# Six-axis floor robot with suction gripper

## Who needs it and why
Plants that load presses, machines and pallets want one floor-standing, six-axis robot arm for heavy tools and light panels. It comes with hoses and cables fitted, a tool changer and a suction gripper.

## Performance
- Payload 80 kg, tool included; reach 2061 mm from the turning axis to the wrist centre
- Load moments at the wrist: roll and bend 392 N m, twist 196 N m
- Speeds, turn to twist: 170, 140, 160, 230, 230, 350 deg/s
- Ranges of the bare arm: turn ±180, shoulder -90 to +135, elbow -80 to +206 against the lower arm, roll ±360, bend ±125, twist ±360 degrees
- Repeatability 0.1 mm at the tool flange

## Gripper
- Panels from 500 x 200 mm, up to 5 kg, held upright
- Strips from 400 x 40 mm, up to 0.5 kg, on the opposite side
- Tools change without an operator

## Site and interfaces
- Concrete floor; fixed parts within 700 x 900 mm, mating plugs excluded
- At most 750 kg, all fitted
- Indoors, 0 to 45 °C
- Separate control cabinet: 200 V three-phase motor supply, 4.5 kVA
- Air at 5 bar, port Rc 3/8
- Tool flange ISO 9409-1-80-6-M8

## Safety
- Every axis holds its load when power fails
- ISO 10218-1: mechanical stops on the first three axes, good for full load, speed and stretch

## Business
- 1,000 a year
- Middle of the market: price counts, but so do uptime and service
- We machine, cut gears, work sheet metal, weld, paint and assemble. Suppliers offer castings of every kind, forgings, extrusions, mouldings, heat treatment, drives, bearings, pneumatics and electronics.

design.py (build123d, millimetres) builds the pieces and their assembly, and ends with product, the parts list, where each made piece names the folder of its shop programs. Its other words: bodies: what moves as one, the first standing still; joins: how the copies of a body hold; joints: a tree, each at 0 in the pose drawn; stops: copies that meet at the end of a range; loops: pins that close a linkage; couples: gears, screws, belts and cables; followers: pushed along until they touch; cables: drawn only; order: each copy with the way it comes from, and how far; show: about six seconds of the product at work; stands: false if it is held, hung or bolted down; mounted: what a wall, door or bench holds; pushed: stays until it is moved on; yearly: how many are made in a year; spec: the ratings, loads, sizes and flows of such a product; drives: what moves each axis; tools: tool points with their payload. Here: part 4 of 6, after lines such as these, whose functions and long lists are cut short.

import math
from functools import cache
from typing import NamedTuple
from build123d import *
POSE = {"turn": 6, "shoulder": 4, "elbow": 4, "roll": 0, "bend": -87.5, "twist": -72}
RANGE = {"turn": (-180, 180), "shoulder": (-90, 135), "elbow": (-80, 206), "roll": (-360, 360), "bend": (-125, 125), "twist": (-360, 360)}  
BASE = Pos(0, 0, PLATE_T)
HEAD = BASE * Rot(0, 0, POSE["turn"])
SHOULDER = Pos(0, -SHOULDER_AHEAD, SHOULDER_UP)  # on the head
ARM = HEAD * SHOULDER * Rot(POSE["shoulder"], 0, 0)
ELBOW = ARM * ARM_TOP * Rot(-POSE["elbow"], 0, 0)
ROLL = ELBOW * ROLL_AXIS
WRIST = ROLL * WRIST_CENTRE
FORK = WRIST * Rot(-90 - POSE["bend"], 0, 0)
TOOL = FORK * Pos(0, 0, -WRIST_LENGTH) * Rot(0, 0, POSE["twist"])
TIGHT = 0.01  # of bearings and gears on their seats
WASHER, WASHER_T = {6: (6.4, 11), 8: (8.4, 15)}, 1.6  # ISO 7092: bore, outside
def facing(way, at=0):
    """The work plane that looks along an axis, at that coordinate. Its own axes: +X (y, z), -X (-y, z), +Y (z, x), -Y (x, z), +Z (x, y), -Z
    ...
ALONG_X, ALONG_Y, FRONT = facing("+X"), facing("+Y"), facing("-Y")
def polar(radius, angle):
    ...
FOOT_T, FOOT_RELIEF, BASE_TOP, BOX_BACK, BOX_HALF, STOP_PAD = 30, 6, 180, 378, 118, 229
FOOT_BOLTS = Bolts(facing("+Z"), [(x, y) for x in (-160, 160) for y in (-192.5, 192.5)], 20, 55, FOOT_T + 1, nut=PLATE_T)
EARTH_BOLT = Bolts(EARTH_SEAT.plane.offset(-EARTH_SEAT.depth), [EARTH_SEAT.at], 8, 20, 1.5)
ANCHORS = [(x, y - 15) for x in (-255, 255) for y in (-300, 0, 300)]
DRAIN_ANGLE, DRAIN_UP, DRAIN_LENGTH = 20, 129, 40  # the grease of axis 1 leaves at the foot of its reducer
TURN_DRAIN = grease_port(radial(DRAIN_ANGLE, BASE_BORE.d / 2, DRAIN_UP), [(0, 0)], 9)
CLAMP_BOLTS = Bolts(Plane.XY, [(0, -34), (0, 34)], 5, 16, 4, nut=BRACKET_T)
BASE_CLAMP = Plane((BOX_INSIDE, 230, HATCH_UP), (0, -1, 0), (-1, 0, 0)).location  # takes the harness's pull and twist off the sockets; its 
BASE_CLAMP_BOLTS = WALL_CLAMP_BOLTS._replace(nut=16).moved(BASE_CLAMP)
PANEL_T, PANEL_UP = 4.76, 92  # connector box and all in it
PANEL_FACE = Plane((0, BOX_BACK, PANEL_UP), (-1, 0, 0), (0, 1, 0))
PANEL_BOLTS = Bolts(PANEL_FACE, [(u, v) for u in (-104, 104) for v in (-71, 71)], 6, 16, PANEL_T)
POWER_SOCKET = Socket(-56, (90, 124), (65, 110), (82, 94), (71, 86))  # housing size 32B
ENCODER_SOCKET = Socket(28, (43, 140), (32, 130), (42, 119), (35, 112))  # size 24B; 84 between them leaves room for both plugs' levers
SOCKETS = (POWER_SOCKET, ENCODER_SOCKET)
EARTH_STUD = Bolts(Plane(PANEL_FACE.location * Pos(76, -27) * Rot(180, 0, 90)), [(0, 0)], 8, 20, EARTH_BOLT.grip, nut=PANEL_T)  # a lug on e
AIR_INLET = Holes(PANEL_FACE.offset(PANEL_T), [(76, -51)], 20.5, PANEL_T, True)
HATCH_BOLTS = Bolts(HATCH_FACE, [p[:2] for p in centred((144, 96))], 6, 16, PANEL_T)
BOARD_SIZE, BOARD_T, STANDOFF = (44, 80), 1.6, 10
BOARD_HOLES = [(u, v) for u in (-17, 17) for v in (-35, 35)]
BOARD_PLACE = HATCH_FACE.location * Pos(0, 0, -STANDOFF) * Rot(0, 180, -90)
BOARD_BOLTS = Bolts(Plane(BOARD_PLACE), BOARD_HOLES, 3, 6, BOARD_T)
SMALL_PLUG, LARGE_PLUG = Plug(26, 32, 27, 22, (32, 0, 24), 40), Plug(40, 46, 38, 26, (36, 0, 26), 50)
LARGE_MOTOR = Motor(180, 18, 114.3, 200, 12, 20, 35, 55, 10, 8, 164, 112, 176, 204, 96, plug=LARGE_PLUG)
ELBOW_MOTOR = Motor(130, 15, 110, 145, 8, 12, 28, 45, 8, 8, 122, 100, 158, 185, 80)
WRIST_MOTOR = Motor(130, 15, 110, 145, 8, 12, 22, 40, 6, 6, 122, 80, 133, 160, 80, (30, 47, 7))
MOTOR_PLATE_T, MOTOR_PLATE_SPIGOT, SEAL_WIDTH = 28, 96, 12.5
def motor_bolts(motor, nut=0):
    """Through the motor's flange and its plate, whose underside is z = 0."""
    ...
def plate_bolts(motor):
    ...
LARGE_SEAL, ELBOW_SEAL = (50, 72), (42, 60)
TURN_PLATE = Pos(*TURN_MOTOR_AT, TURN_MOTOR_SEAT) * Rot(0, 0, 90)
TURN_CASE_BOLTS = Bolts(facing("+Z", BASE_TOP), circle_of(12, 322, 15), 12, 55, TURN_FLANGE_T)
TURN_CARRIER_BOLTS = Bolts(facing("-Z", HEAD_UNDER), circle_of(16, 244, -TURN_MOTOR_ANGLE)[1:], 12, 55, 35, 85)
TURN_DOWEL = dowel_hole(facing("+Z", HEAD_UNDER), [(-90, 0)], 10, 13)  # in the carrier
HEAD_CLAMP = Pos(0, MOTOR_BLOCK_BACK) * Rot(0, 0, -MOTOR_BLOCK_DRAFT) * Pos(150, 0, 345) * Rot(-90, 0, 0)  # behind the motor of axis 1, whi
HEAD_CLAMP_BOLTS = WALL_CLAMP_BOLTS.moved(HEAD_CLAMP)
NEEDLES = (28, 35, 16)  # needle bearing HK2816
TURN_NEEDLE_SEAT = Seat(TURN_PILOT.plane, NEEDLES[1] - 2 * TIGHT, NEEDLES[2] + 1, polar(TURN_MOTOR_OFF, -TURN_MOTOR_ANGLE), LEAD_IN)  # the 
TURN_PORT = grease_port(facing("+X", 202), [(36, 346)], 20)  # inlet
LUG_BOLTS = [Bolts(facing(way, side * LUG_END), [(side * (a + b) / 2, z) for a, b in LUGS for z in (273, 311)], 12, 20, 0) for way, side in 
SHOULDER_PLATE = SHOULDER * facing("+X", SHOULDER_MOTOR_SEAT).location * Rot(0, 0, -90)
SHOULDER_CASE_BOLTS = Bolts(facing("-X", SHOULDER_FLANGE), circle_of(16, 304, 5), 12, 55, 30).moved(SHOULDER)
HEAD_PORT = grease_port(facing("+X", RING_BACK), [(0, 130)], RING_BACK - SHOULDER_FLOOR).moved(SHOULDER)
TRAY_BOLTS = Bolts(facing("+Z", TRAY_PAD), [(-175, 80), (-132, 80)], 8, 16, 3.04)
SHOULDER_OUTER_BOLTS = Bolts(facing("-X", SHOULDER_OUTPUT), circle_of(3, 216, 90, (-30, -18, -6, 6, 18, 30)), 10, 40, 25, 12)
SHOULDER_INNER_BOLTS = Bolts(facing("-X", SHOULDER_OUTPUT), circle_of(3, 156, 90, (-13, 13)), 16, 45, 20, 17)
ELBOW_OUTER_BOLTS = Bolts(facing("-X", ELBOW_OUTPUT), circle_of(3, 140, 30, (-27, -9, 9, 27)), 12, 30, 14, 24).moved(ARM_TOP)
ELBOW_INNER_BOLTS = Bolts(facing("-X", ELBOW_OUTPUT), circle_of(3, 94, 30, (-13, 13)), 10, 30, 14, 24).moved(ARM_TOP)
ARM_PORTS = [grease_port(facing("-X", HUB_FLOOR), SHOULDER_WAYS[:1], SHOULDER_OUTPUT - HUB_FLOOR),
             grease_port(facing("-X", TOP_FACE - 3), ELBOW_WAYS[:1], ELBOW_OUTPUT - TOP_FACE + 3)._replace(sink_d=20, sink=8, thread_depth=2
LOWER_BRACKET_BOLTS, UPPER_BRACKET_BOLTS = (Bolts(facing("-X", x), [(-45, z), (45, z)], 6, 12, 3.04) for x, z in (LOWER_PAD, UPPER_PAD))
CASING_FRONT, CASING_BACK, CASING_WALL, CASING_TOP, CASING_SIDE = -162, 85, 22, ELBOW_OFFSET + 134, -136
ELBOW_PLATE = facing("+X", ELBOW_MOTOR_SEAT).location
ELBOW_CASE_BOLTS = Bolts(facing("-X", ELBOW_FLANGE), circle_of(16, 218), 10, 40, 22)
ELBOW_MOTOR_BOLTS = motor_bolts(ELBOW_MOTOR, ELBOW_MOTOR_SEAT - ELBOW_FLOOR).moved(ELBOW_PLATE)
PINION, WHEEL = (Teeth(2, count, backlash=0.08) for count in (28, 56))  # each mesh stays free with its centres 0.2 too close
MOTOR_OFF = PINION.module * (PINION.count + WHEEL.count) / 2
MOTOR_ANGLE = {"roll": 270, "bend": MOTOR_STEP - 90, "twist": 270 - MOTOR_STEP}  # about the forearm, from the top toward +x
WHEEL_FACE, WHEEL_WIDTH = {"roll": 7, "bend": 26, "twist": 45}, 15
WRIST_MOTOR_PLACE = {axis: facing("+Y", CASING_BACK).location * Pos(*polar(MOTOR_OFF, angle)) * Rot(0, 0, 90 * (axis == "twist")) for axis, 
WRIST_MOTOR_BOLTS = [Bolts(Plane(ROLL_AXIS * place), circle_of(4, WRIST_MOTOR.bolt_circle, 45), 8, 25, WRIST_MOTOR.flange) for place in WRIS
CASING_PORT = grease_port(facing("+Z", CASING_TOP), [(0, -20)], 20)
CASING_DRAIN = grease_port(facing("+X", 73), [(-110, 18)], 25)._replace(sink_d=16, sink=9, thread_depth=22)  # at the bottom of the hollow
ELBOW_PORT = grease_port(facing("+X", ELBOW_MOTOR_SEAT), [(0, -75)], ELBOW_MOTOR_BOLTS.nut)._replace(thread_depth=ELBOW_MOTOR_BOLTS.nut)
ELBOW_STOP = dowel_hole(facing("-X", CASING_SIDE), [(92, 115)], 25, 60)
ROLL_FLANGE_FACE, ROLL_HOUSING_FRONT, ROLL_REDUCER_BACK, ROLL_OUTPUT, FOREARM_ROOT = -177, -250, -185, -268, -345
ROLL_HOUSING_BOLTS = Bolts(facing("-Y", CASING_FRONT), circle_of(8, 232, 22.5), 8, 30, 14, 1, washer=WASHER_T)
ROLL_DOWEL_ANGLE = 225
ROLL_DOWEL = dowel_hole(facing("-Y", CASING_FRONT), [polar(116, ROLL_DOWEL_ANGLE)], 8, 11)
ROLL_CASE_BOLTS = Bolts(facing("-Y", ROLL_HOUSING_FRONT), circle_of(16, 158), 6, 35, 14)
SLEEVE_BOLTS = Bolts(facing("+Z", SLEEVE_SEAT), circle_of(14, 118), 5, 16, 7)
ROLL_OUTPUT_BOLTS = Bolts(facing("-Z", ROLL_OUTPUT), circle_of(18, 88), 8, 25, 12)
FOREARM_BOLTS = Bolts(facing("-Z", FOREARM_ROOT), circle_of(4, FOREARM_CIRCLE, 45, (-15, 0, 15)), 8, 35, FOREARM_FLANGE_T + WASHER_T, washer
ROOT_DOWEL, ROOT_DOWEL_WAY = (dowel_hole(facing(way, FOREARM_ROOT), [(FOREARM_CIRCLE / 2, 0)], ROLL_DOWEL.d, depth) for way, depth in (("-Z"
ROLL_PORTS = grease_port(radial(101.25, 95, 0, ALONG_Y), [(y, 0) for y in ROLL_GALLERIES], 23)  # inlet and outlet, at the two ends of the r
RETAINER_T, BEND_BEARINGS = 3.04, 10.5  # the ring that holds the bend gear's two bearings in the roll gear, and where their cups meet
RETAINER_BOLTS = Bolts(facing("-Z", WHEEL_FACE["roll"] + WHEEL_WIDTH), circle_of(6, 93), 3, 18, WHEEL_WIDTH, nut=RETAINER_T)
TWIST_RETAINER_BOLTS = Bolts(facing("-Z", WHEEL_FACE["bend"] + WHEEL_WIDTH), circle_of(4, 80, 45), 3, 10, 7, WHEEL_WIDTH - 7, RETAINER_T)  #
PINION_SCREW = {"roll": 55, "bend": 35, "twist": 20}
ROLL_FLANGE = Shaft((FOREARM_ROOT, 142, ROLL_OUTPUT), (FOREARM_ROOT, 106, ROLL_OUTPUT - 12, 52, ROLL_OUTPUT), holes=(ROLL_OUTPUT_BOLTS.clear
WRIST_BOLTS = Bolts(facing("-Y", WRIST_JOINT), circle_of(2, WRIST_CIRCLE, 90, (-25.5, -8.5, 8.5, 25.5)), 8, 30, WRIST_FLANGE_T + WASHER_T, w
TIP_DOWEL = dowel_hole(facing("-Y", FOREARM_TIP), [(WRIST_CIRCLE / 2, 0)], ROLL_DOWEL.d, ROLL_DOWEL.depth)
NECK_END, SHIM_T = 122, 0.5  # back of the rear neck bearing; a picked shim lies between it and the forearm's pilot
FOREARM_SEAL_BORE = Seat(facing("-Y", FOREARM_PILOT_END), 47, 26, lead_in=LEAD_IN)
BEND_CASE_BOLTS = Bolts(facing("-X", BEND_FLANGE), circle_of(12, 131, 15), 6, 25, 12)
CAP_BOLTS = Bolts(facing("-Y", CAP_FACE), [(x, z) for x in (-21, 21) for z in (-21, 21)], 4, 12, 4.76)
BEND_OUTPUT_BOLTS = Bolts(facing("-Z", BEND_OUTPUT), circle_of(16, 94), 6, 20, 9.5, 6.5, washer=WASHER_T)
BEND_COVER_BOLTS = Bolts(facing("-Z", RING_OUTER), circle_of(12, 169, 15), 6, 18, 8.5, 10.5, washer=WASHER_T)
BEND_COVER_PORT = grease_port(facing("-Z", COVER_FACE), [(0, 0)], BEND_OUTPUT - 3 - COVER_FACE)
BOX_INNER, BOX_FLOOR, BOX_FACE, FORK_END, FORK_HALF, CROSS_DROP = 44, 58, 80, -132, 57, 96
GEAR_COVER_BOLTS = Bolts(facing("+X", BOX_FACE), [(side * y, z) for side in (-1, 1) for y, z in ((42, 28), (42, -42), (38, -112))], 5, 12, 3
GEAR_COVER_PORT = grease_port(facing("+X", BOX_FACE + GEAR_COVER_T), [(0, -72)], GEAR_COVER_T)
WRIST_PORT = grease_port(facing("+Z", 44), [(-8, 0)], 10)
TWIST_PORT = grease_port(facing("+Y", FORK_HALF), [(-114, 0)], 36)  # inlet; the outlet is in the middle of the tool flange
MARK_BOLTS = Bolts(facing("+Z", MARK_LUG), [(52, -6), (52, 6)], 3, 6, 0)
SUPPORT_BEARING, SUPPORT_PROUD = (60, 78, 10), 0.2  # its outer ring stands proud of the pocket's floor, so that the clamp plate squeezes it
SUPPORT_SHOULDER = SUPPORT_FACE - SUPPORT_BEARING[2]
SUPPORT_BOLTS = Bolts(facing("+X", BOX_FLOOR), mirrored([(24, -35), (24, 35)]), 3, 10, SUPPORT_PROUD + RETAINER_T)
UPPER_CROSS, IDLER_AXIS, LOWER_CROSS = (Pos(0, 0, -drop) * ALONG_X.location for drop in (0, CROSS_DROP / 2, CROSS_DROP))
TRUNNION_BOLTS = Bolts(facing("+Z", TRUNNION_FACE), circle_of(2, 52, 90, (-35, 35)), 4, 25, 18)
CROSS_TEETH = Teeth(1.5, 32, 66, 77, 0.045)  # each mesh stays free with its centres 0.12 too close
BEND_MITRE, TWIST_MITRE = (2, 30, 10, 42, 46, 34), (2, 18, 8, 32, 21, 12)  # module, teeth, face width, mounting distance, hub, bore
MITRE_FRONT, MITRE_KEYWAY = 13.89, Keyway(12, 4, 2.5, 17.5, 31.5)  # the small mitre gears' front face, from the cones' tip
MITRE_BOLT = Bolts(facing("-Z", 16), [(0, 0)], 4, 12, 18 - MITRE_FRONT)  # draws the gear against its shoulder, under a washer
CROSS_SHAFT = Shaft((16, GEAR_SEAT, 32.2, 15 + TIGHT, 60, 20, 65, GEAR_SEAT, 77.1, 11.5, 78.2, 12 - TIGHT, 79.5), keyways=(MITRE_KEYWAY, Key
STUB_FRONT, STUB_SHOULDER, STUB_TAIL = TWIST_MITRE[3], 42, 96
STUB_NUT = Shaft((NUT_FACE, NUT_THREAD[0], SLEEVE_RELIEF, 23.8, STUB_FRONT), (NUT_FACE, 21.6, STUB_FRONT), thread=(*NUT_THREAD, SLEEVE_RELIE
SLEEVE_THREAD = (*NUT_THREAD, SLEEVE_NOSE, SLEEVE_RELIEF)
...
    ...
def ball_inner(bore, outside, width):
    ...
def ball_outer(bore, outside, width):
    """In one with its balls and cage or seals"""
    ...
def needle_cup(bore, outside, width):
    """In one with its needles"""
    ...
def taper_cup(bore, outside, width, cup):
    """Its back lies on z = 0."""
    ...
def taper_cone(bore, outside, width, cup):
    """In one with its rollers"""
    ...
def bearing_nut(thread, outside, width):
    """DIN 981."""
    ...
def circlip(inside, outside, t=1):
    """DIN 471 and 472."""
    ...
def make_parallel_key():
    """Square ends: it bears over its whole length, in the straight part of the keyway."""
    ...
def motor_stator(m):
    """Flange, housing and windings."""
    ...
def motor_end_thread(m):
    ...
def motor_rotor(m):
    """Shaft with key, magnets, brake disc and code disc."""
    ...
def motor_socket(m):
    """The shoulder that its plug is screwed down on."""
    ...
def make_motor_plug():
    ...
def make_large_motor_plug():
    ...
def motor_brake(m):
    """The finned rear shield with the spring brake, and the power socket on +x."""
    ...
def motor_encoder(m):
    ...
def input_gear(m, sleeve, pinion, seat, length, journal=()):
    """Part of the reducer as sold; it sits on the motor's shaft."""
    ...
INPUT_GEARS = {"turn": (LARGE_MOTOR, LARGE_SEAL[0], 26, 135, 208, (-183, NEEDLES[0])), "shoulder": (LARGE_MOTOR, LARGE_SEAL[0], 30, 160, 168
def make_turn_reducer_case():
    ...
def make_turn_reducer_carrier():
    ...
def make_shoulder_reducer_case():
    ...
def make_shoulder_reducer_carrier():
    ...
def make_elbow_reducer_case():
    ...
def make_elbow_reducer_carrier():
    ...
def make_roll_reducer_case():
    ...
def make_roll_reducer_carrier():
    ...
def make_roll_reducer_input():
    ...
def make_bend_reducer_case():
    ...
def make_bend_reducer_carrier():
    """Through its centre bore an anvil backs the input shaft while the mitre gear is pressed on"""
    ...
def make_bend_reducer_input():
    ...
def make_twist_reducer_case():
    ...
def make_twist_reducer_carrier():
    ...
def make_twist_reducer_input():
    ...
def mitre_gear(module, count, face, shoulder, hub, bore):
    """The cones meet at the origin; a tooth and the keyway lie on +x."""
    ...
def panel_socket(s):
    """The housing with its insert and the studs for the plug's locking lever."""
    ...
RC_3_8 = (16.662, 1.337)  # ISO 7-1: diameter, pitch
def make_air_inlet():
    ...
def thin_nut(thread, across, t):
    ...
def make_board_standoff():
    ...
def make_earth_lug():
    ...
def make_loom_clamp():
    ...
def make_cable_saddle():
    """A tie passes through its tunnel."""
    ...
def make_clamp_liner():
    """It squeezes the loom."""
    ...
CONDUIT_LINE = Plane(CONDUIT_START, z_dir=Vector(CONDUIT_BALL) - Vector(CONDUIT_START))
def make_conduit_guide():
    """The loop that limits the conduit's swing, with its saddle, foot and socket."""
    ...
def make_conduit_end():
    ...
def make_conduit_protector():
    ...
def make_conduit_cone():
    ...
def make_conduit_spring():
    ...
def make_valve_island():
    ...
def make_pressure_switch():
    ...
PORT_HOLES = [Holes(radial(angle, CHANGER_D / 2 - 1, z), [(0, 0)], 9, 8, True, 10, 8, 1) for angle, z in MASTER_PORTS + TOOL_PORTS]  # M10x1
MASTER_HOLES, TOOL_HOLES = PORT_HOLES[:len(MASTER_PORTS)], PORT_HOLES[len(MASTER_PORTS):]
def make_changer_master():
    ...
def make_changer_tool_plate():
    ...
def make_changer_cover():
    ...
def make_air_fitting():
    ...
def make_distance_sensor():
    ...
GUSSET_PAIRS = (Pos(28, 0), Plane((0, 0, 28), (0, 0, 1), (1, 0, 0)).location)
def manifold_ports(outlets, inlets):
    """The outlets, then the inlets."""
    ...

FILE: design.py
def manifold(outlets, inlets):
    ports = manifold_ports(outlets, inlets)
    half = ports[-1][0]
    body = [block(-half - 7, half + 7, -MANIFOLD_DROP - 8, 8 - MANIFOLD_DROP, 0, MANIFOLD_DEEP), block(-11, 11, 7 - MANIFOLD_DROP, 7, 0, HOLDER_BOLTS.grip)]
    ways = [rod(5, -half, half, ALONG_X, (-MANIFOLD_DROP, 7)), *(rod(6 if k < outlets else 8, 4, MANIFOLD_DEEP, at=p) for k, p in enumerate(ports))]
    return combined(body, [*ways, *drilled(HOLDER_BOLTS.clear)])


def make_cup_elbow():
    return combined([rod(5, -5, 0), stepped((0, 11, 17)), rod(10, 0, 19, ALONG_Y, (11, 0))], [rod(3, -5, 11), rod(6, 0, 19, ALONG_Y, (11, 0))])


# ================================================================ parts list: each piece with its copies, body by body
PIECES, SHAPES, PLACES = {}, {}, {}
BLUE, BLACK = "#1670e0 paint", "black paint"
IRON, DUCTILE, CAST_ALU, GEAR_STEEL, SHEET_STEEL, SHEET_ALU = "cast iron", "ductile iron", "aluminium A356", "case-hardening steel 16MnCr5", "mild steel S235", "aluminium 5052-H32"


def listed(name, make, entry, bodies):
    PIECES[name], SHAPES[name] = entry, make
    PLACES[name] = [(body.replace("_", " "), place) for body, places in bodies.items() for place in (places if isinstance(places, list) else [places])]


def threads_of(*patterns):
    return [{"male": False, "d": h.thread, "pitch": h.pitch, "from": list(a.position), "to": list(b.position)} for h in patterns for a, b in zip(h.places(), h.places(-h.thread_depth))]


def axial_thread(male, d, pitch, z0, z1):
    return [{"male": male, "d": d, "pitch": pitch, "from": [0, 0, z0], "to": [0, 0, z1]}]


def made(name, make, material, finish, threads=None, **bodies):
    listed(name, make, {"folder": make.__name__.removeprefix("make_"), "material": material, "finish": finish, **({"threads": threads} if threads else {})}, bodies)


def bought(name, make, what, material, finish, grams, threads=None, **bodies):
    listed(name, make, {"bought": what, "material": material, "finish": finish, "grams": grams, **({"threads": threads} if threads else {})}, bodies)


FITTED_DRY = ("Foot screw", "Earth screw", "Panel screw", "Hatch screw", "Board screw", "Lug screw", "Earth stud", "Clamp screw", "Guide screw", "Tie bracket screw")  # the last four have lock nuts
LOCKING = {"Sensor screw": " nylon patch", **dict.fromkeys(FITTED_DRY, "")}  # thread lock would crack the sensor's case


def screws(name, size, length, finish="blackened steel", **bodies):
    grade = 8.8 if "zinc" in finish else 12.9
    listed(name, lambda: cap_screw(size, length), {"bought": f"ISO4762 M{size}x{length} {grade}" + LOCKING.get(name, " thread lock"), "finish": finish}, bodies)


WASHERS = {size: {} for size in WASHER}


def bolted(name, bolts, finish="blackened steel", **bodies):
    screws(name, bolts.size, bolts.length, finish, **{body: [p for frame in (frames if isinstance(frames, list) else [frames]) for p in bolts.places(frame)] for body, frames in bodies.items()})
    for body, place in PLACES[name] if bolts.washer else ():
        WASHERS[bolts.size].setdefault(body, []).append(place * up(-bolts.washer))


def motor(name, m, what, grams, body, **rotors):
    places = {body: list(rotors.values())}
    bought(f"{name} motor stator", lambda: motor_stator(m), what, "aluminium, steel, copper", BLACK, 0.56 * grams, **places)
    bought(f"{name} motor rotor", lambda: motor_rotor(m), what, "steel", "steel", 0.26 * grams, threads_of(motor_end_thread(m)), **rotors)
    bought(f"{name} motor brake", lambda: motor_brake(m), what, "aluminium, steel", BLACK, 0.16 * grams, [thread | {"male": True} for thread in threads_of(m.plug.thread.moved(motor_socket(m).location))], **places)
    bought(f"{name} motor encoder", lambda: motor_encoder(m), what, "aluminium", BLACK, 0.02 * grams, **places)


def ball_bearing(name, number, sizes, grams, outer, inner):
    what = f"ball bearing {number}, {' x '.join(map(str, sizes))}"
    bought(f"{name} outer ring", lambda: ball_outer(*sizes), what, "bearing steel 100Cr6", "ground steel", 0.65 * grams, **outer)
    bought(f"{name} inner ring", lambda: ball_inner(*sizes), what, "bearing steel 100Cr6", "ground steel", 0.35 * grams, **inner)


def taper_bearing(name, number, sizes, grams, outer, inner, places):
    what = f"taper roller bearing {number}, {' x '.join(map(str, sizes[:3]))}"
    bought(f"{name} outer ring", lambda: taper_cup(*sizes), what, "bearing steel 100Cr6", "ground steel", 0.35 * grams, **{outer: places})
    bought(f"{name} inner ring", lambda: taper_cone(*sizes), what, "bearing steel 100Cr6", "ground steel", 0.65 * grams, **{inner: places})


def seal(name, sizes, grams, **bodies):
    bought(name, lambda: lip_seal(*sizes), f"rotary shaft seal {' x '.join(map(str, sizes))}", "rubber FKM", "black rubber", grams, **bodies)


def buffers(name, pin, outside, **bodies):
    bought(name, lambda: stop_buffer(pin, outside), f"hollow polyurethane buffer {pin} x {outside} x {BUFFER_HIGH}, 92 Shore A", "TPU", "black rubber", 25, **bodies)


def up(z):
    return Pos(0, 0, z)


OVER = Rot(180, 0, 0)

# ---- base
PANEL = BASE * PANEL_FACE.location
STOP_PIVOT = BASE * Pos(0, STOP_PIVOT_Y, STOP_PAD)
made("Floor plate", make_floor_plate, SHEET_STEEL, "#36363b paint", base=BASE)
bought("Floor anchor", make_floor_anchor, "concrete screw anchor 16 mm, hexagon flange head", "steel", "zinc steel", 95, base=[BASE * Pos(*p) for p in ANCHORS])
made("Base", make_base, IRON, BLUE, base=BASE)
listed("Foot washer", lambda: washer(21, 37, 3), {"bought": "ISO7089 M20"}, {"base": [p * up(-3) for p in FOOT_BOLTS.places(BASE)]})
bolted("Foot screw", FOOT_BOLTS, base=BASE)
bought("Earth lug", make_earth_lug, "angled cable lug M8, 6 mm2", "copper", "tin", 8, base=[*EARTH_BOLT.places(BASE * up(-EARTH_BOLT.grip)), BASE * EARTH_STUD.plane.location, *EARTH_STUD.nut_places(BASE)])
bolted("Earth screw", EARTH_BOLT, "zinc steel", base=BASE)
bolted("Earth stud", EARTH_STUD, "zinc steel", base=BASE)
listed("Earth nut", lambda: lock_nut(8), {"bought": "ISO7040 M8"}, {"base": [p * up(EARTH_STUD.grip) for p in EARTH_STUD.nut_places(BASE)]})
made("Connector panel", make_connector_panel, SHEET_STEEL, BLUE, base=BASE)
bolted("Panel screw", PANEL_BOLTS, base=BASE)
bought("Base socket", lambda: panel_socket(POWER_SOCKET), "keyed modular connector socket, size 32B with eight four-contact modules, 500 V: 3 poles of 120 A (three contacts each), 6 of 80 A (two each), 9 of 40 A and earth", "aluminium", "grey paint", 520, base=BASE * POWER_SOCKET.place)
bought("Encoder socket", lambda: panel_socket(ENCODER_SOCKET), "keyed rectangular connector socket, size 24B, 250 V 10 A", "aluminium", "grey paint", 220, base=BASE * ENCODER_SOCKET.place)
screws("Socket screw", 4, 8, base=[p for s in SOCKETS for p in s.bolts.places(BASE * s.place)])
bought("Air inlet", make_air_inlet, "bulkhead air fitting M20x1.5, port Rc 3/8, 8 mm tube", "brass", "nickel", 60, axial_thread(False, *RC_3_8, 2, 12) + axial_thread(True, 20, 1.5, 0, -18), base=PANEL * Pos(*AIR_INLET.at[0], PANEL_T))
bought("Air inlet nut", lambda: thin_nut(20, 24, 3), "hex lock nut M20x1.5", "brass", "nickel", 5, axial_thread(False, 20, 1.5, 0, -3), base=PANEL * Pos(*AIR_INLET.at[0]))
made("Battery hatch", make_battery_hatch, SHEET_STEEL, BLUE, base=BASE)
bolted("Hatch screw", HATCH_BOLTS, base=BASE)
bought("Board standoff", make_board_standoff, "hexagon standoff M3 x 10, male and female", "brass", "nickel", 2, axial_thread(False, 3, 0.5, 0, -7) + axial_thread(True, 3, 0.5, -STANDOFF, -STANDOFF - 3), base=[BASE * BOARD_PLACE * Pos(*p) for p in BOARD_HOLES])
made("Battery board", make_battery_board, "FR4", "green plastic", base=BASE * BOARD_PLACE)
bolted("Board screw", BOARD_BOLTS, base=BASE)
made("Stop lever", make_stop_lever, SHEET_STEEL, "blackened steel", stop_lever=STOP_PIVOT * up(0.1))
made("Stop collar", make_stop_collar, "steel C45", "blackened steel", base=STOP_PIVOT * up(-PIVOT_SEAT.depth))
bolted("Stop screw", STOP_BOLT, base=BASE)
made("Stop pin", make_stop_pin, "alloy steel 42CrMo4", "blackened steel", base=[BASE * Pos(*seat.at, STOP_PAD - seat.depth) for seat in STOP_PIN_SEATS])
buffers("Stop buffer", STOP_PIN_D, STOP_BUFFER_D, base=[BASE * Pos(*seat.at, STOP_PAD) for seat in STOP_PIN_SEATS])

# ---- axes 1 to 3
# Reducers and gears run in grade 00 grease, and each flat joint of a grease room gets liquid gasket; neither is drawn
RATIO = {"turn": 135, "shoulder": 171, "elbow": 150, "roll": 47, "bend": 47, "twist": 31}
RATED = {"turn": 2000, "shoulder": 3136, "elbow": 1520, "roll": 420, "bend": 420, "twist": 240}  # N m
REDUCER = {axis: f"{'hollow ' * (axis in ('turn', 'roll'))}cycloidal reducer with main bearings, {RATIO[axis]} to 1, {RATED[axis]} N m" for axis in RATIO}
RATED_RPM, TOP_RPM = 1500, 4500  # the windings reach the top speed on 200 V
SERVO = {name: f"AC robot servo motor 200 V, high-speed winding, {TOP_RPM} rpm max, rated {kw} kW, {torque} N m and {amps} A at {RATED_RPM} rpm, with 24 V brake {brake} N m and absolute encoder"
         for name, kw, torque, amps, brake in (("turn", 3, 18.6, 31, 43), ("shoulder", 3.7, 23.5, 39, 43), ("elbow", 2, 12.7, 21, 20), ("wrist", 0.9, 5.7, 9.5, 12))}
MOTOR_AT = {"turn": HEAD * TURN_PLATE * up(MOTOR_PLATE_T), "shoulder": HEAD * SHOULDER_PLATE * up(MOTOR_PLATE_T), "elbow": ELBOW * ELBOW_PLATE * up(MOTOR_PLATE_T)}
LARGE_PLATES = [HEAD * TURN_PLATE, HEAD * SHOULDER_PLATE]
bought("Turn reducer case", make_turn_reducer_case, REDUCER["turn"], "steel", BLUE, 14000, threads_of(TURN_DRAIN), base=BASE)
bought("Turn reducer carrier", make_turn_reducer_carrier, REDUCER["turn"], "steel", "steel", 41000, head=HEAD)
bolted("Turn case screw", TURN_CASE_BOLTS, BLUE, base=BASE)
bolted("Turn carrier screw", TURN_CARRIER_BOLTS, head=HEAD)
bought("Turn dowel", lambda: dowel(TURN_DOWEL.d + TIGHT, 25), "hardened dowel pin 10 m6 x 25", "steel", "ground steel", 15, head=[HEAD * p for p in TURN_DOWEL.places(-TURN_DOWEL.depth)])
bought("Harness grommet", make_harness_grommet, "split cable grommet and strain relief, five ways, for a 50 mm hole", "rubber NBR", "black rubber", 35, head=HEAD)
bought("Harness bush", make_harness_bush, "flanged cable bushing for a 50 mm hole", "PA6", "black plastic", 28, head=HEAD * up(120))
bought("Drain extension", make_drain_extension, "grease line extension M10x1, male and female, 40 long", "steel", "zinc steel", 42, axial_thread(True, 10, 1, 0, -8) + axial_thread(False, 10, 1, DRAIN_LENGTH, DRAIN_LENGTH - 10), base=BASE * TURN_DRAIN.plane.location)
made("Turning head", make_turning_head, DUCTILE, BLUE, head=HEAD)
made("Stop dog", make_stop_dog, "alloy steel 42CrMo4", BLUE, head=[HEAD * p for p in DOG_HOLE.places(-DOG_HOLE.depth)])
screws("Lug screw", 12, 20, head=[p for bolts in LUG_BOLTS for p in bolts.places(HEAD)])  # they only close the holes for the shipping brackets
made("Large motor plate", make_large_motor_plate, IRON, BLUE, head=LARGE_PLATES)
made("Elbow motor plate", make_elbow_motor_plate, IRON, BLUE, elbow=ELBOW * ELBOW_PLATE)
screws("Motor plate screw", 6, 30, head=[p for plate in LARGE_PLATES for p in plate_bolts(LARGE_MOTOR).places(plate)], elbow=plate_bolts(ELBOW_MOTOR).places(ELBOW * ELBOW_PLATE))
seal("Large motor seal", (*LARGE_SEAL, SEAL_WIDTH), 50, head=[plate * up(8 + SEAL_WIDTH) * OVER for plate in LARGE_PLATES])
seal("Elbow motor seal", (*ELBOW_SEAL, SEAL_WIDTH), 35, elbow=ELBOW * ELBOW_PLATE * up(8 + SEAL_WIDTH) * OVER)
motor("Turn", LARGE_MOTOR, SERVO["turn"], 20000, "head", turn_rotor=MOTOR_AT["turn"])
motor("Shoulder", LARGE_MOTOR, SERVO["shoulder"], 22000, "head", shoulder_rotor=MOTOR_AT["shoulder"])
motor("Elbow", ELBOW_MOTOR, SERVO["elbow"], 11000, "elbow", elbow_rotor=MOTOR_AT["elbow"])
bolted("Large motor screw", motor_bolts(LARGE_MOTOR), head=LARGE_PLATES)
bolted("Elbow motor screw", ELBOW_MOTOR_BOLTS, elbow=ELBOW)
for axis, length in (("turn", 100), ("shoulder", 130), ("elbow", 110)):
    bought(f"{axis.title()} input gear", lambda axis=axis: input_gear(*INPUT_GEARS[axis]), REDUCER[axis], "steel", "steel", 900, **{f"{axis} rotor": MOTOR_AT[axis]})
    screws(f"{axis.title()} gear screw", 8, length, **{f"{axis} rotor": MOTOR_AT[axis] * up(-INPUT_GEARS[axis][3]) * OVER})
bought("Shoulder reducer case", make_shoulder_reducer_case, REDUCER["shoulder"], "steel", BLUE, 15000, head=HEAD * SHOULDER)
bought("Shoulder reducer carrier", make_shoulder_reducer_carrier, REDUCER["shoulder"], "steel", "steel", 28500, threads_of(SHOULDER_OUTER_BOLTS.tapped, SHOULDER_INNER_BOLTS.tapped), arm=ARM)
bought("Shoulder O-ring", lambda: o_ring(276, 5), "O-ring 270 x 5", "rubber NBR", "black rubber", 20, head=HEAD * SHOULDER * facing("+X", -23.5).location)
bolted("Shoulder case screw", SHOULDER_CASE_BOLTS, BLUE, head=HEAD)
made("Lower arm", make_lower_arm, DUCTILE, BLUE, arm=ARM)
bolted("Shoulder outer screw", SHOULDER_OUTER_BOLTS, BLUE, arm=ARM)
bolted("Shoulder inner screw", SHOULDER_INNER_BOLTS, BLUE, arm=ARM)
bolted("Elbow outer screw", ELBOW_OUTER_BOLTS, BLUE, arm=ARM)
bolted("Elbow inner screw", ELBOW_INNER_BOLTS, BLUE, arm=ARM)
bought("Elbow reducer case", make_elbow_reducer_case, REDUCER["elbow"], "steel", BLUE, 6000, elbow=ELBOW)
bought("Elbow reducer carrier", make_elbow_reducer_carrier, REDUCER["elbow"], "steel", "steel", 13000, threads_of(ELBOW_OUTER_BOLTS.tapped, ELBOW_INNER_BOLTS.tapped), arm=ARM)
bought("Elbow O-ring", lambda: o_ring(193.2, 3), "O-ring 190 x 3", "rubber NBR", "black rubber", 5, elbow=ELBOW * facing("+X", -89).location)
bolted("Elbow case screw", ELBOW_CASE_BOLTS, BLUE, elbow=ELBOW)
made("Elbow casing", make_elbow_casing, CAST_ALU, BLUE, elbow=ELBOW)
made("Elbow stop pin", make_elbow_stop_pin, "alloy steel 42CrMo4", "blackened steel", elbow=[ELBOW * p for p in ELBOW_STOP.places(-ELBOW_STOP.depth)])
buffers("Elbow stop buffer", DOG_D, ELBOW_BUFFER_D, elbow=[ELBOW * p for p in ELBOW_STOP.places(ELBOW_STOP_PIN.outside[-1] - ELBOW_STOP.depth - BUFFER_HIGH)])

# ---- wrist drive in the elbow casing
LINE = ROLL * ALONG_Y.location  # z runs back along the forearm
WHEEL_AT = {axis: LINE * Rot(0, 0, angle) for axis, angle in MOTOR_ANGLE.items()}
PINION_AT = {axis: LINE * Pos(*polar(MOTOR_OFF, angle)) * Rot(0, 0, angle + 180 + 180 / PINION.count) for axis, angle in MOTOR_ANGLE.items()}
motor("Wrist", WRIST_MOTOR, SERVO["wrist"], 7500, "elbow", **{f"{axis} rotor": ROLL * place for axis, place in WRIST_MOTOR_PLACE.items()})
PLACES["Wrist motor rotor"] = [(f"{axis} rotor", place * up(CASING_BACK)) for axis, place in PINION_AT.items()]  # each key lies in its pinion's keyway
WRIST_MOTOR_AT = {axis: ROLL * place for axis, place in WRIST_MOTOR_PLACE.items()}
seal("Wrist motor seal", WRIST_MOTOR.seal, 15, elbow=[place * up(WRIST_MOTOR.seal[2] - 5) * OVER for place in WRIST_MOTOR_AT.values()])
MOTORS = dict(zip(RANGE, (LARGE_MOTOR, LARGE_MOTOR, ELBOW_MOTOR, *[WRIST_MOTOR] * 3)))
PLUG_TURN = {"turn": -90, "shoulder": -60, "elbow": 0, "roll": 180, "bend": 150, "twist": 180}  # each lead leaves toward the harness
PLUG_AT = {axis: place * motor_socket(MOTORS[axis]).location * Rot(0, 0, PLUG_TURN[axis]) for axis, place in (MOTOR_AT | WRIST_MOTOR_AT).items()}
bought("Motor plug", make_motor_plug, "keyed angled motor plug, 500 V 75 A, with earth and two brake poles", "aluminium", BLACK, 110, threads_of(SMALL_PLUG.thread), elbow=list(PLUG_AT.values())[2:])
bought("Large motor plug", make_large_motor_plug, "keyed angled motor plug, 500 V 100 A, with earth and two brake poles", "aluminium", BLACK, 220, threads_of(LARGE_PLUG.thread), head=list(PLUG_AT.values())[:2])
screws("Wrist motor screw", 8, 25, elbow=[p for bolts in WRIST_MOTOR_BOLTS for p in bolts.places(ELBOW)])
for axis, make in (("roll", make_roll_pinion), ("bend", make_bend_pinion), ("twist", make_twist_pinion)):
    made(f"{axis.title()} pinion", make, GEAR_STEEL, "steel", **{f"{axis} rotor": PINION_AT[axis]})
    screws(f"{axis.title()} pinion screw", 6, PINION_SCREW[axis], **{f"{axis} rotor": PINION_AT[axis] * up(WHEEL_FACE[axis] - 4) * OVER})
bought("Pinion washer", lambda: washer(6.6, 30, 3), "shaft end washer 6.6 x 30 x 3", "steel", "blackened steel", 16, **{f"{axis} rotor": place * up(WHEEL_FACE[axis] - 4) for axis, place in PINION_AT.items()})
made("Roll housing", make_roll_housing, CAST_ALU, BLUE, elbow=ROLL)
bolted("Roll housing screw", ROLL_HOUSING_BOLTS, BLUE, elbow=ROLL)
bought("Dowel", lambda: diamond_pin(8, 22, ROLL_DOWEL.depth), "ground diamond dowel pin 8 x 22", "steel", "ground steel", 7,
       elbow=[ROLL * p * Rot(0, 0, ROLL_DOWEL_ANGLE) for p in ROLL_DOWEL.places(-ROLL_DOWEL.depth)], tool=TOOL * Pos(*TOOL_DOWELS[0].at[0], ROLL_DOWEL.depth) * OVER,
       forearm=[frame * p for frame, hole in ((LINE, ROOT_DOWEL), (ROLL, TIP_DOWEL)) for p in hole.places(-hole.depth)])
made("Bearing sleeve", make_bearing_sleeve, DUCTILE, "cast iron", elbow=LINE)
bolted("Sleeve screw", SLEEVE_BOLTS, elbow=LINE)
made("Roll gear", make_roll_gear, GEAR_STEEL, "steel", roll_input=WHEEL_AT["roll"])
taper_bearing("Roll rear bearing", 32913, (65, 90, 17, 14), 320, "elbow", "roll input", LINE * up(-15))
taper_bearing("Roll front bearing", 32909, (45, 68, 15, 12), 190, "elbow", "roll input", LINE * up(-150) * OVER)
bought("Roll bearing nut", lambda: bearing_nut(45, 65, 10), "bearing nut KM9, M45x1.5, with thread lock", "steel", "steel", 120, axial_thread(False, 45, 1.5, 0, 10), roll_input=LINE * up(-165) * OVER)
made("Bend gear", make_bend_gear, GEAR_STEEL, "steel", bend_gear=WHEEL_AT["bend"])
taper_bearing("Bend gear bearing", 32005, (25, 47, 15, 11.5), 110, "roll input", "bend gear", [LINE * up(BEND_BEARINGS), LINE * up(BEND_BEARINGS) * OVER])
bought("Bend bearing nut", lambda: bearing_nut(25, 38, 7), "bearing nut KM5, M25x1.5, with thread lock", "steel", "steel", 28, axial_thread(False, 25, 1.5, 0, 7), bend_gear=LINE * up(BEND_BEARINGS - 15) * OVER)
made("Bearing retainer", make_bearing_retainer, SHEET_STEEL, "steel", roll_input=WHEEL_AT["roll"])
bolted("Retainer screw", RETAINER_BOLTS, roll_input=WHEEL_AT["roll"])
made("Twist gear", make_twist_gear, GEAR_STEEL, "steel", twist_gear=WHEEL_AT["twist"])
ball_bearing("Twist gear bearing", "6003-2RS", (17, 35, 10), 39, {"bend gear": LINE * up(31)}, {"twist gear": LINE * up(31)})
made("Twist retainer", make_twist_retainer, SHEET_STEEL, "steel", bend_gear=WHEEL_AT["bend"])
bolted("Twist retainer screw", TWIST_RETAINER_BOLTS, bend_gear=WHEEL_AT["bend"])
bought("Twist gear circlip", lambda: circlip(16.2, 22), "shaft circlip DIN 471 17 x 1", "spring steel", "blackened steel", 1, twist_gear=LINE * up(30))
bought("Twist gear bush", lambda: washer(14.06, 16, 10), "wrapped PTFE bush 14 x 16 x 10", "bronze", "bronze", 3, bend_gear=LINE * up(-15))
bought("Roll reducer case", make_roll_reducer_case, REDUCER["roll"], "steel", BLUE, 2700, elbow=ROLL)
bought("Roll reducer carrier", make_roll_reducer_carrier, REDUCER["roll"], "steel", BLUE, 5300, threads_of(ROLL_OUTPUT_BOLTS.tapped), forearm=LINE)
bought("Roll reducer input", make_roll_reducer_input, REDUCER["roll"], "steel", "steel", 700, roll_input=WHEEL_AT["roll"])
bolted("Roll case screw", ROLL_CASE_BOLTS, BLUE, elbow=ROLL)

# ---- forearm and wrist
WRIST_LINE, BEND_LINE = WRIST * ALONG_Y.location, FORK * ALONG_X.location
SLEEVE_AT, STUB_AT = (WRIST_LINE * Rot(0, 0, MOTOR_ANGLE[axis]) for axis in ("bend", "twist"))
BEND_INPUT_AT = WRIST * Plane((0, 0, 0), (0, 1, 0), (-1, 0, 0)).location * Rot(0, 0, 270 - MOTOR_ANGLE["bend"] + 180 / BEND_MITRE[1])
CROSS_TURN = 180 + POSE["bend"] - MOTOR_ANGLE["twist"] + 180 / TWIST_MITRE[1]

UPPER_AT, LOWER_AT = (FORK * place * Rot(0, 0, CROSS_TURN) for place in (UPPER_CROSS, LOWER_CROSS))
IDLER_AT = FORK * IDLER_AXIS * Rot(0, 0, 180 / CROSS_TEETH.count - CROSS_TURN)
TWIST_INPUT_AT = FORK * facing("-Z", -CROSS_DROP).location * Rot(0, 0, 180 / TWIST_MITRE[1] - CROSS_TURN - 90)
made("Roll flange", make_roll_flange, DUCTILE, BLUE, forearm=LINE)
bolted("Roll flange screw", ROLL_OUTPUT_BOLTS, forearm=LINE)
made("Forearm", make_forearm, CAST_ALU, BLUE, forearm=ROLL)
bolted("Forearm screw", FOREARM_BOLTS, BLUE, forearm=LINE)
seal("Forearm seal", (BEND_TUBE.hub.d, FOREARM_SEAL_BORE.d, 7), 15, forearm=ROLL * FOREARM_SEAL_BORE.plane.location * up(-FOREARM_SEAL_BORE.depth))
made("Bend tube", make_bend_tube, "alloy steel 42CrMo4", "steel", bend_shaft=WHEEL_AT["bend"])
made("Bend hub", make_bend_hub, "alloy steel 42CrMo4", "steel", bend_shaft=BEND_TUBE.hub_places(WHEEL_AT["bend"]))
seal("Tube seal", (BEND_TUBE.hub.d, ROLL_FLANGE.inside[3], 7), 20, forearm=LINE * up(ROLL_FLANGE.inside[2]))
bought("Needle bearing", lambda: needle_cup(*NEEDLES), "drawn cup needle bearing HK2816, 28 x 35 x 16", "bearing steel 100Cr6", "steel", 29,
       head=HEAD * TURN_NEEDLE_SEAT.plane.location * Pos(*TURN_NEEDLE_SEAT.at, -TURN_NEEDLE_SEAT.depth), forearm=LINE * up(ROLL_OUTPUT - 4))
made("Twist tube", make_twist_tube, "alloy steel 42CrMo4", "steel", twist_shaft=WHEEL_AT["twist"])
made("Twist hub", make_twist_hub, "alloy steel 42CrMo4", "steel", twist_shaft=TWIST_TUBE.hub_places(WHEEL_AT["twist"]))
made("Wrist base", make_wrist_base, CAST_ALU, BLUE, forearm=WRIST)
bolted("Wrist screw", WRIST_BOLTS, BLUE, forearm=WRIST)
made("Front cap", make_front_cap, SHEET_ALU, BLUE, forearm=WRIST)
bolted("Cap screw", CAP_BOLTS, BLUE, forearm=WRIST)
made("Bend sleeve", make_bend_sleeve, "alloy steel 42CrMo4", "steel", axial_thread(False, *SLEEVE_THREAD), bend_shaft=SLEEVE_AT)
NECK_BEARINGS, STUB_BEARINGS = [WRIST_LINE * up(z) for z in (50, NECK_END - 7)], [WRIST_LINE * up(z) for z in (STUB_FRONT, STUB_SHOULDER - 5)]
ball_bearing("Neck bearing", 6808, (40, 52, 7), 33, {"forearm": NECK_BEARINGS}, {"bend shaft": NECK_BEARINGS})
bought("Neck shim", lambda: washer(47, 51.8, SHIM_T), "bearing shim ring 47 x 51.8 x 0.5, picked to leave the bend sleeve 0.02 of end play", "steel", "steel", 1.5, forearm=WRIST_LINE * up(NECK_END))
made("Twist stub", make_twist_stub, "alloy steel 42CrMo4", "steel", twist_shaft=STUB_AT)
ball_bearing("Stub bearing", "71802-2RS, angular contact, paired back to back", (15, 24, 5), 7, {"bend shaft": STUB_BEARINGS}, {"twist shaft": STUB_BEARINGS})
made("Stub nut", make_stub_nut, "steel C45", "steel", axial_thread(True, *STUB_NUT.thread), bend_shaft=SLEEVE_AT)  # fitted with thread lock
ball_bearing("Tail bearing", "6702-2RS", (15, 21, 4), 3.5, {"bend shaft": WRIST_LINE * up(STUB_TAIL)}, {"twist shaft": WRIST_LINE * up(STUB_TAIL)})
bought("Bend mitre gear", lambda: mitre_gear(*BEND_MITRE), "ground mitre bevel gear, module 2, 30 teeth, case hardened", GEAR_STEEL, "ground steel", 160, bend_shaft=SLEEVE_AT, bend_input=BEND_INPUT_AT)
bought("Twist mitre gear", lambda: mitre_gear(*TWIST_MITRE), "ground mitre bevel gear, module 2, 18 teeth, case hardened", GEAR_STEEL, "ground steel", 55, twist_shaft=STUB_AT, upper_cross=UPPER_AT, lower_cross=LOWER_AT, twist_input=TWIST_INPUT_AT)
LARGE_KEY, SMALL_KEY, GEAR_KEY = (Pos(seat.shaft / 2, 0, seat.z0) for seat in (*BEND_SLEEVE.keyways, *CROSS_SHAFT.keyways))
bought("Parallel key", make_parallel_key, "parallel key DIN6885 B 4 x 4 x 10", "steel C45", "steel", 1.2, twist_shaft=STUB_AT * SMALL_KEY, upper_cross=[UPPER_AT * SMALL_KEY, UPPER_AT * GEAR_KEY],
       lower_cross=[LOWER_AT * SMALL_KEY, LOWER_AT * GEAR_KEY], twist_input=TWIST_INPUT_AT * SMALL_KEY, bend_shaft=SLEEVE_AT * LARGE_KEY, bend_input=BEND_INPUT_AT * LARGE_KEY)
made("Trunnion", make_trunnion, "steel C45", "steel", forearm=WRIST * UPPER_CROSS, fork=FORK * LOWER_CROSS)
bolted("Trunnion screw", TRUNNION_BOLTS, forearm=WRIST * UPPER_CROSS, fork=FORK * LOWER_CROSS)
made("Cross shaft", make_cross_shaft, "alloy steel 42CrMo4", "steel", upper_cross=UPPER_AT, lower_cross=LOWER_AT)
made("Cross gear", make_cross_gear, GEAR_STEEL, "steel", upper_gear=UPPER_AT, lower_cross=LOWER_AT)
UPPER_BEARINGS, LOWER_BEARINGS = ([place * up(z) for z in (32, 49)] for place in (UPPER_AT, LOWER_AT))
ball_bearing("Cross bearing", "7202 B, angular contact, paired back to back", (15, 35, 11), 46, {"forearm": UPPER_BEARINGS, "fork": LOWER_BEARINGS}, {"upper cross": UPPER_BEARINGS, "lower cross": LOWER_BEARINGS})
bought("Bearing spacer", lambda: washer(15.1, 20, 6), "ground spacer ring 15 x 20 x 6, picked to set the preload", "steel", "ground steel", 6, upper_cross=UPPER_AT * up(43), lower_cross=LOWER_AT * up(43))
MITRES_AT = {"twist shaft": STUB_AT, "upper cross": UPPER_AT, "lower cross": LOWER_AT, "twist input": TWIST_INPUT_AT}
bought("Twist mitre shim", lambda: washer(12.1, 18, SHIM_T), "shim ring DIN 988 12 x 18 x 0.5, picked to set the backlash", "steel", "steel", 0.6, **{body: place * up(TWIST_MITRE[3] - SHIM_T) for body, place in MITRES_AT.items()})
bought("Bend mitre shim", lambda: washer(35, 45, SHIM_T), "shim ring DIN 988 35 x 45 x 0.5, picked to set the backlash", "steel", "steel", 2.5, **{body: place * up(BEND_MITRE[3] - SHIM_T) for body, place in PLACES["Bend mitre gear"]})
bought("Mitre washer", lambda: washer(4.5, 16, 2), "shaft end washer 4.5 x 16 x 2", "steel", "blackened steel", 3, **{body: place * up(MITRE_FRONT - 2) for body, place in MITRES_AT.items()})
bolted("Mitre screw", MITRE_BOLT, **MITRES_AT)
made("Idler", make_idler, GEAR_STEEL, "steel", idler=IDLER_AT)
made("Idler pin", make_idler_pin, "steel C45", "steel", fork=IDLER_AT)
ball_bearing("Idler bearing", 6201, (12, 32, 10), 37, {"idler": IDLER_AT * up(67)}, {"fork": IDLER_AT * up(67)})
bought("Idler circlip", lambda: circlip(27.3, 33.7, 1.2), "bore circlip DIN 472 32 x 1.2", "spring steel", "blackened steel", 2, idler=IDLER_AT * up(77))
bought("Wrist circlip", lambda: circlip(11.5, 16), "shaft circlip DIN 471 12 x 1", "spring steel", "blackened steel", 0.5, upper_cross=UPPER_AT * up(77.1), lower_cross=LOWER_AT * up(77.1), fork=IDLER_AT * up(77))
made("Wrist fork", make_wrist_fork, CAST_ALU, BLUE, fork=FORK)
ball_bearing("Support bearing", "6812 C3", SUPPORT_BEARING, 105, {"fork": BEND_LINE * up(SUPPORT_SHOULDER)}, {"forearm": BEND_LINE * up(SUPPORT_SHOULDER)})
made("Support clamp", make_support_clamp, SHEET_STEEL, "steel", fork=FORK)
bolted("Support clamp screw", SUPPORT_BOLTS, fork=FORK)
seal("Support seal", (60, 72, 4), 12, fork=BEND_LINE * up(SUPPORT_SHOULDER - 4.2))
made("Gear cover", make_gear_cover, CAST_ALU, BLUE, fork=FORK)
bolted("Gear cover screw", GEAR_COVER_BOLTS, BLUE, fork=FORK)
bolted("Pointer screw", MARK_BOLTS, "zinc steel", fork=FORK)
bought("Bend reducer case", make_bend_reducer_case, REDUCER["bend"], "steel", BLUE, 1300, forearm=WRIST)
bought("Bend reducer carrier", make_bend_reducer_carrier, REDUCER["bend"], "steel", "steel", 2500, threads_of(BEND_OUTPUT_BOLTS.tapped), fork=BEND_LINE)
bought("Bend reducer input", make_bend_reducer_input, REDUCER["bend"], "steel", "steel", 600, bend_input=BEND_INPUT_AT)
bolted("Bend case screw", BEND_CASE_BOLTS, forearm=WRIST)
made("Bend cover", make_bend_cover, CAST_ALU, BLUE, fork=BEND_LINE)
bolted("Bend output screw", BEND_OUTPUT_BOLTS, BLUE, fork=BEND_LINE)
bolted("Bend cover screw", BEND_COVER_BOLTS, BLUE, fork=BEND_LINE)
bought("Twist reducer case", make_twist_reducer_case, REDUCER["twist"], "steel", BLUE, 1000, fork=FORK)
bought("Twist reducer carrier", make_twist_reducer_carrier, REDUCER["twist"], "steel", "steel", 1200, threads_of(FLANGE_BOLTS.tapped, TWIST_OUTLET), tool=TOOL)
bought("Twist reducer input", make_twist_reducer_input, REDUCER["twist"], "steel", "steel", 80, threads_of(MITRE_BOLT.tapped), twist_input=TWIST_INPUT_AT)
bolted("Twist case screw", TWIST_CASE_BOLTS, BLUE, fork=FORK)
made("Tool flange", make_tool_flange, "steel C45", "#cdbb58 zinc", tool=TOOL)
bolted("Flange screw", FLANGE_BOLTS, tool=TOOL)
for size, bodies in WASHERS.items():
    bought(f"Joint washer M{size}", lambda size=size: washer(*WASHER[size], WASHER_T), f"hardened washer ISO 7092 {size}, 300 HV", "steel", BLUE, 1, **bodies)
plugged = lambda frame, *ports: [frame * p for port in ports for p in port.places(-port.sink)]
bought("Grease plug", make_grease_plug, "taper screw plug DIN906 M10x1", "steel", BLUE, 4, axial_thread(True, 10, 1, 0, -8),
       base=BASE * TURN_DRAIN.plane.location * up(DRAIN_LENGTH), head=plugged(HEAD, HEAD_PORT, TURN_PORT), arm=plugged(ARM, *ARM_PORTS), elbow=plugged(ELBOW, CASING_PORT, CASING_DRAIN, ELBOW_PORT) + plugged(ROLL, ROLL_PORTS),
       forearm=plugged(WRIST, WRIST_PORT), fork=plugged(BEND_LINE, BEND_COVER_PORT) + plugged(FORK, GEAR_COVER_PORT, TWIST_PORT), tool=plugged(TOOL, TWIST_OUTLET))

# ---- dress pack
CLAMPS, CLAMP = [ARM * LOWER_CLAMP, ARM * UPPER_CLAMP], "harness clamp 42 mm with rubber liner"
HOLDER, END_FITTING = "dress pack conduit holder with limit loop, sleeve and wear protector, size 36", "conduit end fitting with swivel and kink guard, size 36"
CONDUIT_AT, CONE = ROLL * CONDUIT_LINE.location, TOOL * CONE_PLACE
made("Head tray", make_head_tray, SHEET_STEEL, BLACK, head=HEAD)
made("Lower bracket", make_lower_bracket, SHEET_STEEL, BLACK, arm=ARM)
made("Upper bracket", make_upper_bracket, SHEET_STEEL, BLACK, arm=ARM)
made("Elbow guard", make_elbow_guard, SHEET_STEEL, BLACK, elbow=ELBOW)
made("Harness hood", make_harness_hood, SHEET_STEEL, BLUE, elbow=ELBOW)
made("Tie bracket", make_tie_bracket, SHEET_STEEL, BLACK, elbow=ELBOW)
made("Valve plate", make_valve_plate, SHEET_STEEL, BLACK, elbow=ELBOW)
screws("Plate screw", 8, 16, head=TRAY_BOLTS.places(HEAD), elbow=GUARD_BOLTS.places(ELBOW) + VALVE_PLATE_BOLTS.places(ELBOW))
screws("Bracket screw", 6, 12, "zinc steel", arm=LOWER_BRACKET_BOLTS.places(ARM) + UPPER_BRACKET_BOLTS.places(ARM), elbow=HOOD_BOLTS.places(ELBOW))
bolted("Tie bracket screw", TIE_BOLTS, BLUE, elbow=ELBOW)
bought("Cable saddle", make_cable_saddle, "screw-on saddle for cable ties, 56 x 20 x 7", "PA6", "black plastic", 8, elbow=ELBOW)
bolted("Saddle screw", SADDLE_BOLTS, elbow=ELBOW)
bolted("Hood spare screw", HOOD_SPARE_BOLT, BLUE, elbow=ELBOW)
bolted("Tray end screw", TRAY_END_BOLTS, "zinc steel", head=HEAD)
bought("Loom clamp", make_loom_clamp, CLAMP, "steel", "zinc steel", 180, arm=CLAMPS, head=HEAD * HEAD_CLAMP, base=BASE * BASE_CLAMP)
bought("Clamp liner", make_clamp_liner, CLAMP, "rubber CR", "black rubber", 40, arm=CLAMPS, head=HEAD * HEAD_CLAMP, base=BASE * BASE_CLAMP)
bolted("Clamp screw", CLAMP_BOLTS, "zinc steel", arm=CLAMPS)
bolted("Head clamp screw", HEAD_CLAMP_BOLTS, "zinc steel", head=HEAD)

bolted("Base clamp screw", BASE_CLAMP_BOLTS, "zinc steel", base=BASE)
bought("Conduit guide", make_conduit_guide, HOLDER, "PA6", "#2a2d33 plastic", 900, elbow=ROLL)
bolted("Guide screw", GUIDE_BOLTS, elbow=ELBOW)
listed("Clamp nut", lambda: lock_nut(5), {"bought": "ISO7040 M5"}, {"arm": [p for clamp in CLAMPS for p in CLAMP_BOLTS.nut_places(clamp)]})
listed("Bracket nut", lambda: lock_nut(6), {"bought": "ISO7040 M6"}, {"elbow": TIE_BOLTS.nut_places(ELBOW) + GUIDE_BOLTS.nut_places(ELBOW)})
bought("Conduit end", make_conduit_end, HOLDER, "PA6", "black plastic", 60, elbow=CONDUIT_AT)
bought("Conduit protector", make_conduit_protector, HOLDER, "PA6", "black plastic", 70, elbow=CONDUIT_AT * up((Vector(CONDUIT_BALL) - Vector(CONDUIT_START)).length))
bought("Valve island", make_valve_island, "valve island with 3 vacuum ejectors and a 5/2 impulse valve, 24 V 8 W, D-sub plug", "aluminium, PBT", "white plastic", 900, elbow=ELBOW * VALVE_PLACE)
bolted("Valve screw", VALVE_BOLTS, elbow=ELBOW * VALVE_PLACE)
bought("Pressure switch", make_pressure_switch, "digital pressure switch 24 V 1 W", "PBT", "light grey plastic", 60, elbow=ELBOW * SWITCH_PLACE)
bolted("Switch screw", SWITCH_BOLTS, elbow=ELBOW * SWITCH_PLACE)
made("Conduit arm", make_conduit_arm, SHEET_STEEL, "zinc steel", tool=TOOL)
bought("Conduit cone", make_conduit_cone, END_FITTING, "aluminium", "aluminium", 350, threads_of(CONE_BOLTS.tapped), tool=CONE)
bought("Conduit guard", make_conduit_spring, END_FITTING, "PA6", "black plastic", 70, tool=CONE)
bolted("Cone screw", CONE_BOLTS, "zinc steel", tool=CONE)


# ---- gripper
def spot(origin, first, normal):
    return TOOL * Plane(origin, first, normal).location


def gusset_at(origin, a, b, web):
    """In the corner between directions a and b, with its web toward web."""
    return spot(origin, a, b) if Vector(a).cross(Vector(b)).dot(Vector(web)) > 0 else spot(origin, b, a)


SIDES, BEAMS, CROSS_X = (-1, 1), list(zip(BEAM_Y, (1, -1))), REAR_HALF - PROFILE / 2  # each beam with the way to the frame's middle
LOWER_GUSSETS = [gusset_at((s * (POST_X + PROFILE / 2), y, FRAME_TOP), (s, 0, 0), (0, 0, 1), (0, -w, 0)) for y, w in BEAMS for s in SIDES]
UPPER_GUSSETS = [gusset_at((s * POST_X, y + w * PROFILE / 2, POST_TOP - PROFILE), (0, w, 0), (0, 0, -1), (s, 0, 0)) for y, w in BEAMS for s in SIDES]
FRAME_FACES = ((FRAME_TOP, 1), (FRAME_UNDER, -1))
CORNERS = [spot((s * CROSS_X, BEAM_Y[1], z), (-s, 0, 0) if s * n > 0 else (0, -1, 0), (0, 0, n)) for z, n in FRAME_FACES for s in SIDES]
TEES = [spot((s * CROSS_X, BEAM_Y[0], z), (n, 0, 0), (0, 0, n)) for z, n in FRAME_FACES for s in SIDES]
PAIRS = [g * p for g in LOWER_GUSSETS + UPPER_GUSSETS for p in GUSSET_PAIRS] + [c * p for c in CORNERS for p in CORNER_PAIRS] + [t * p for t in TEES for p in TEE_PAIRS]
CUPS = [(x, BEAM_Y[0] - PROFILE / 2, SMALL_CUP_Z) for x in SMALL_CUPS] + [(x, BEAM_Y[1] - PROFILE / 2, z) for z in LARGE_CUP_Z for x in LARGE_CUPS]
HOLDERS = [spot(p, (1 if p[2] < FRAME_TOP else -1, 0, 0), (0, -1, 0)) for p in CUPS]
HOLDER_SLOTS = [spot((x, y, FRAME_UNDER + PROFILE / 2 if z < FRAME_TOP else FRAME_TOP - PROFILE / 2), (1, 0, 0), (0, -1, 0)) for x, y, z in CUPS]
SMALL_STEMS, LARGE_STEMS = [p * up(CUP_HOLDER.t) for p in HOLDERS[:len(SMALL_CUPS)]], [p * Rot(0, 180, 0) for p in HOLDERS[len(SMALL_CUPS):]]
ELBOWS = [p * up(-26) * Rot(0, 180, 0) for p in SMALL_STEMS + LARGE_STEMS]
MANIFOLDS = [spot((x, BEAM_Y[1] - PROFILE / 2, FRAME_TOP - PROFILE / 2), (1, 0, 0), (0, -1, 0)) for x, *_ in MANIFOLD_ROWS]
CHANGER, PROFILE_ALU = "pneumatic tool changer, 100 kg, ISO 9409-1-80-6-M8", ("aluminium 6063-T6", "black anodised")
bought("Changer master", make_changer_master, CHANGER, "aluminium", "#55555c paint", 1900, threads_of(SENSOR_PLATE_BOLTS.tapped, *MASTER_HOLES), tool=TOOL)
bought("Changer tool plate", make_changer_tool_plate, CHANGER, "aluminium", "#45454b paint", 850, threads_of(TOP_PLATE_BOLTS.tapped, CHANGER_COVER_BOLTS.tapped, *TOOL_HOLES), tool=TOOL)
bought("Changer cover", make_changer_cover, CHANGER, "aluminium", "black anodised", 6, tool=TOOL)
bolted("Changer cover screw", CHANGER_COVER_BOLTS, "zinc steel", tool=TOOL)
bolted("Changer screw", TOOL_BOLTS, tool=TOOL)
bought("Air fitting", make_air_fitting, "push-in pneumatic fitting M10x1, 8 mm tube", "brass", "nickel", 14, axial_thread(True, 10, 1, 0, -7), tool=[TOOL * port.plane.location for port in PORT_HOLES])
made("Sensor plate", make_sensor_plate, "aluminium 6061-T6", "aluminium", tool=TOOL)
bought("Distance sensor", make_distance_sensor, "laser distance sensor 24 V 2 W with M12 plug", "ABS", "black plastic", 90, threads_of(SENSOR_BOLTS.tapped), tool=TOOL)
screws("Sensor screw", 4, 12, "zinc steel", tool=SENSOR_PLATE_BOLTS.places(TOOL) + SENSOR_BOLTS.places(TOOL))
made("Top plate", make_top_plate, "aluminium 6061-T6", "aluminium", tool=TOOL)
bolted("Top plate screw", TOP_PLATE_BOLTS, "zinc steel", tool=TOOL)
bolted("Rail screw", RAIL_BOLTS, "zinc steel", tool=TOOL)
made("Gripper beam", make_gripper_beam, *PROFILE_ALU, tool=spot((0, BEAM_Y[0], FRAME_TOP - PROFILE), (0, 1, 0), (1, 0, 0)))
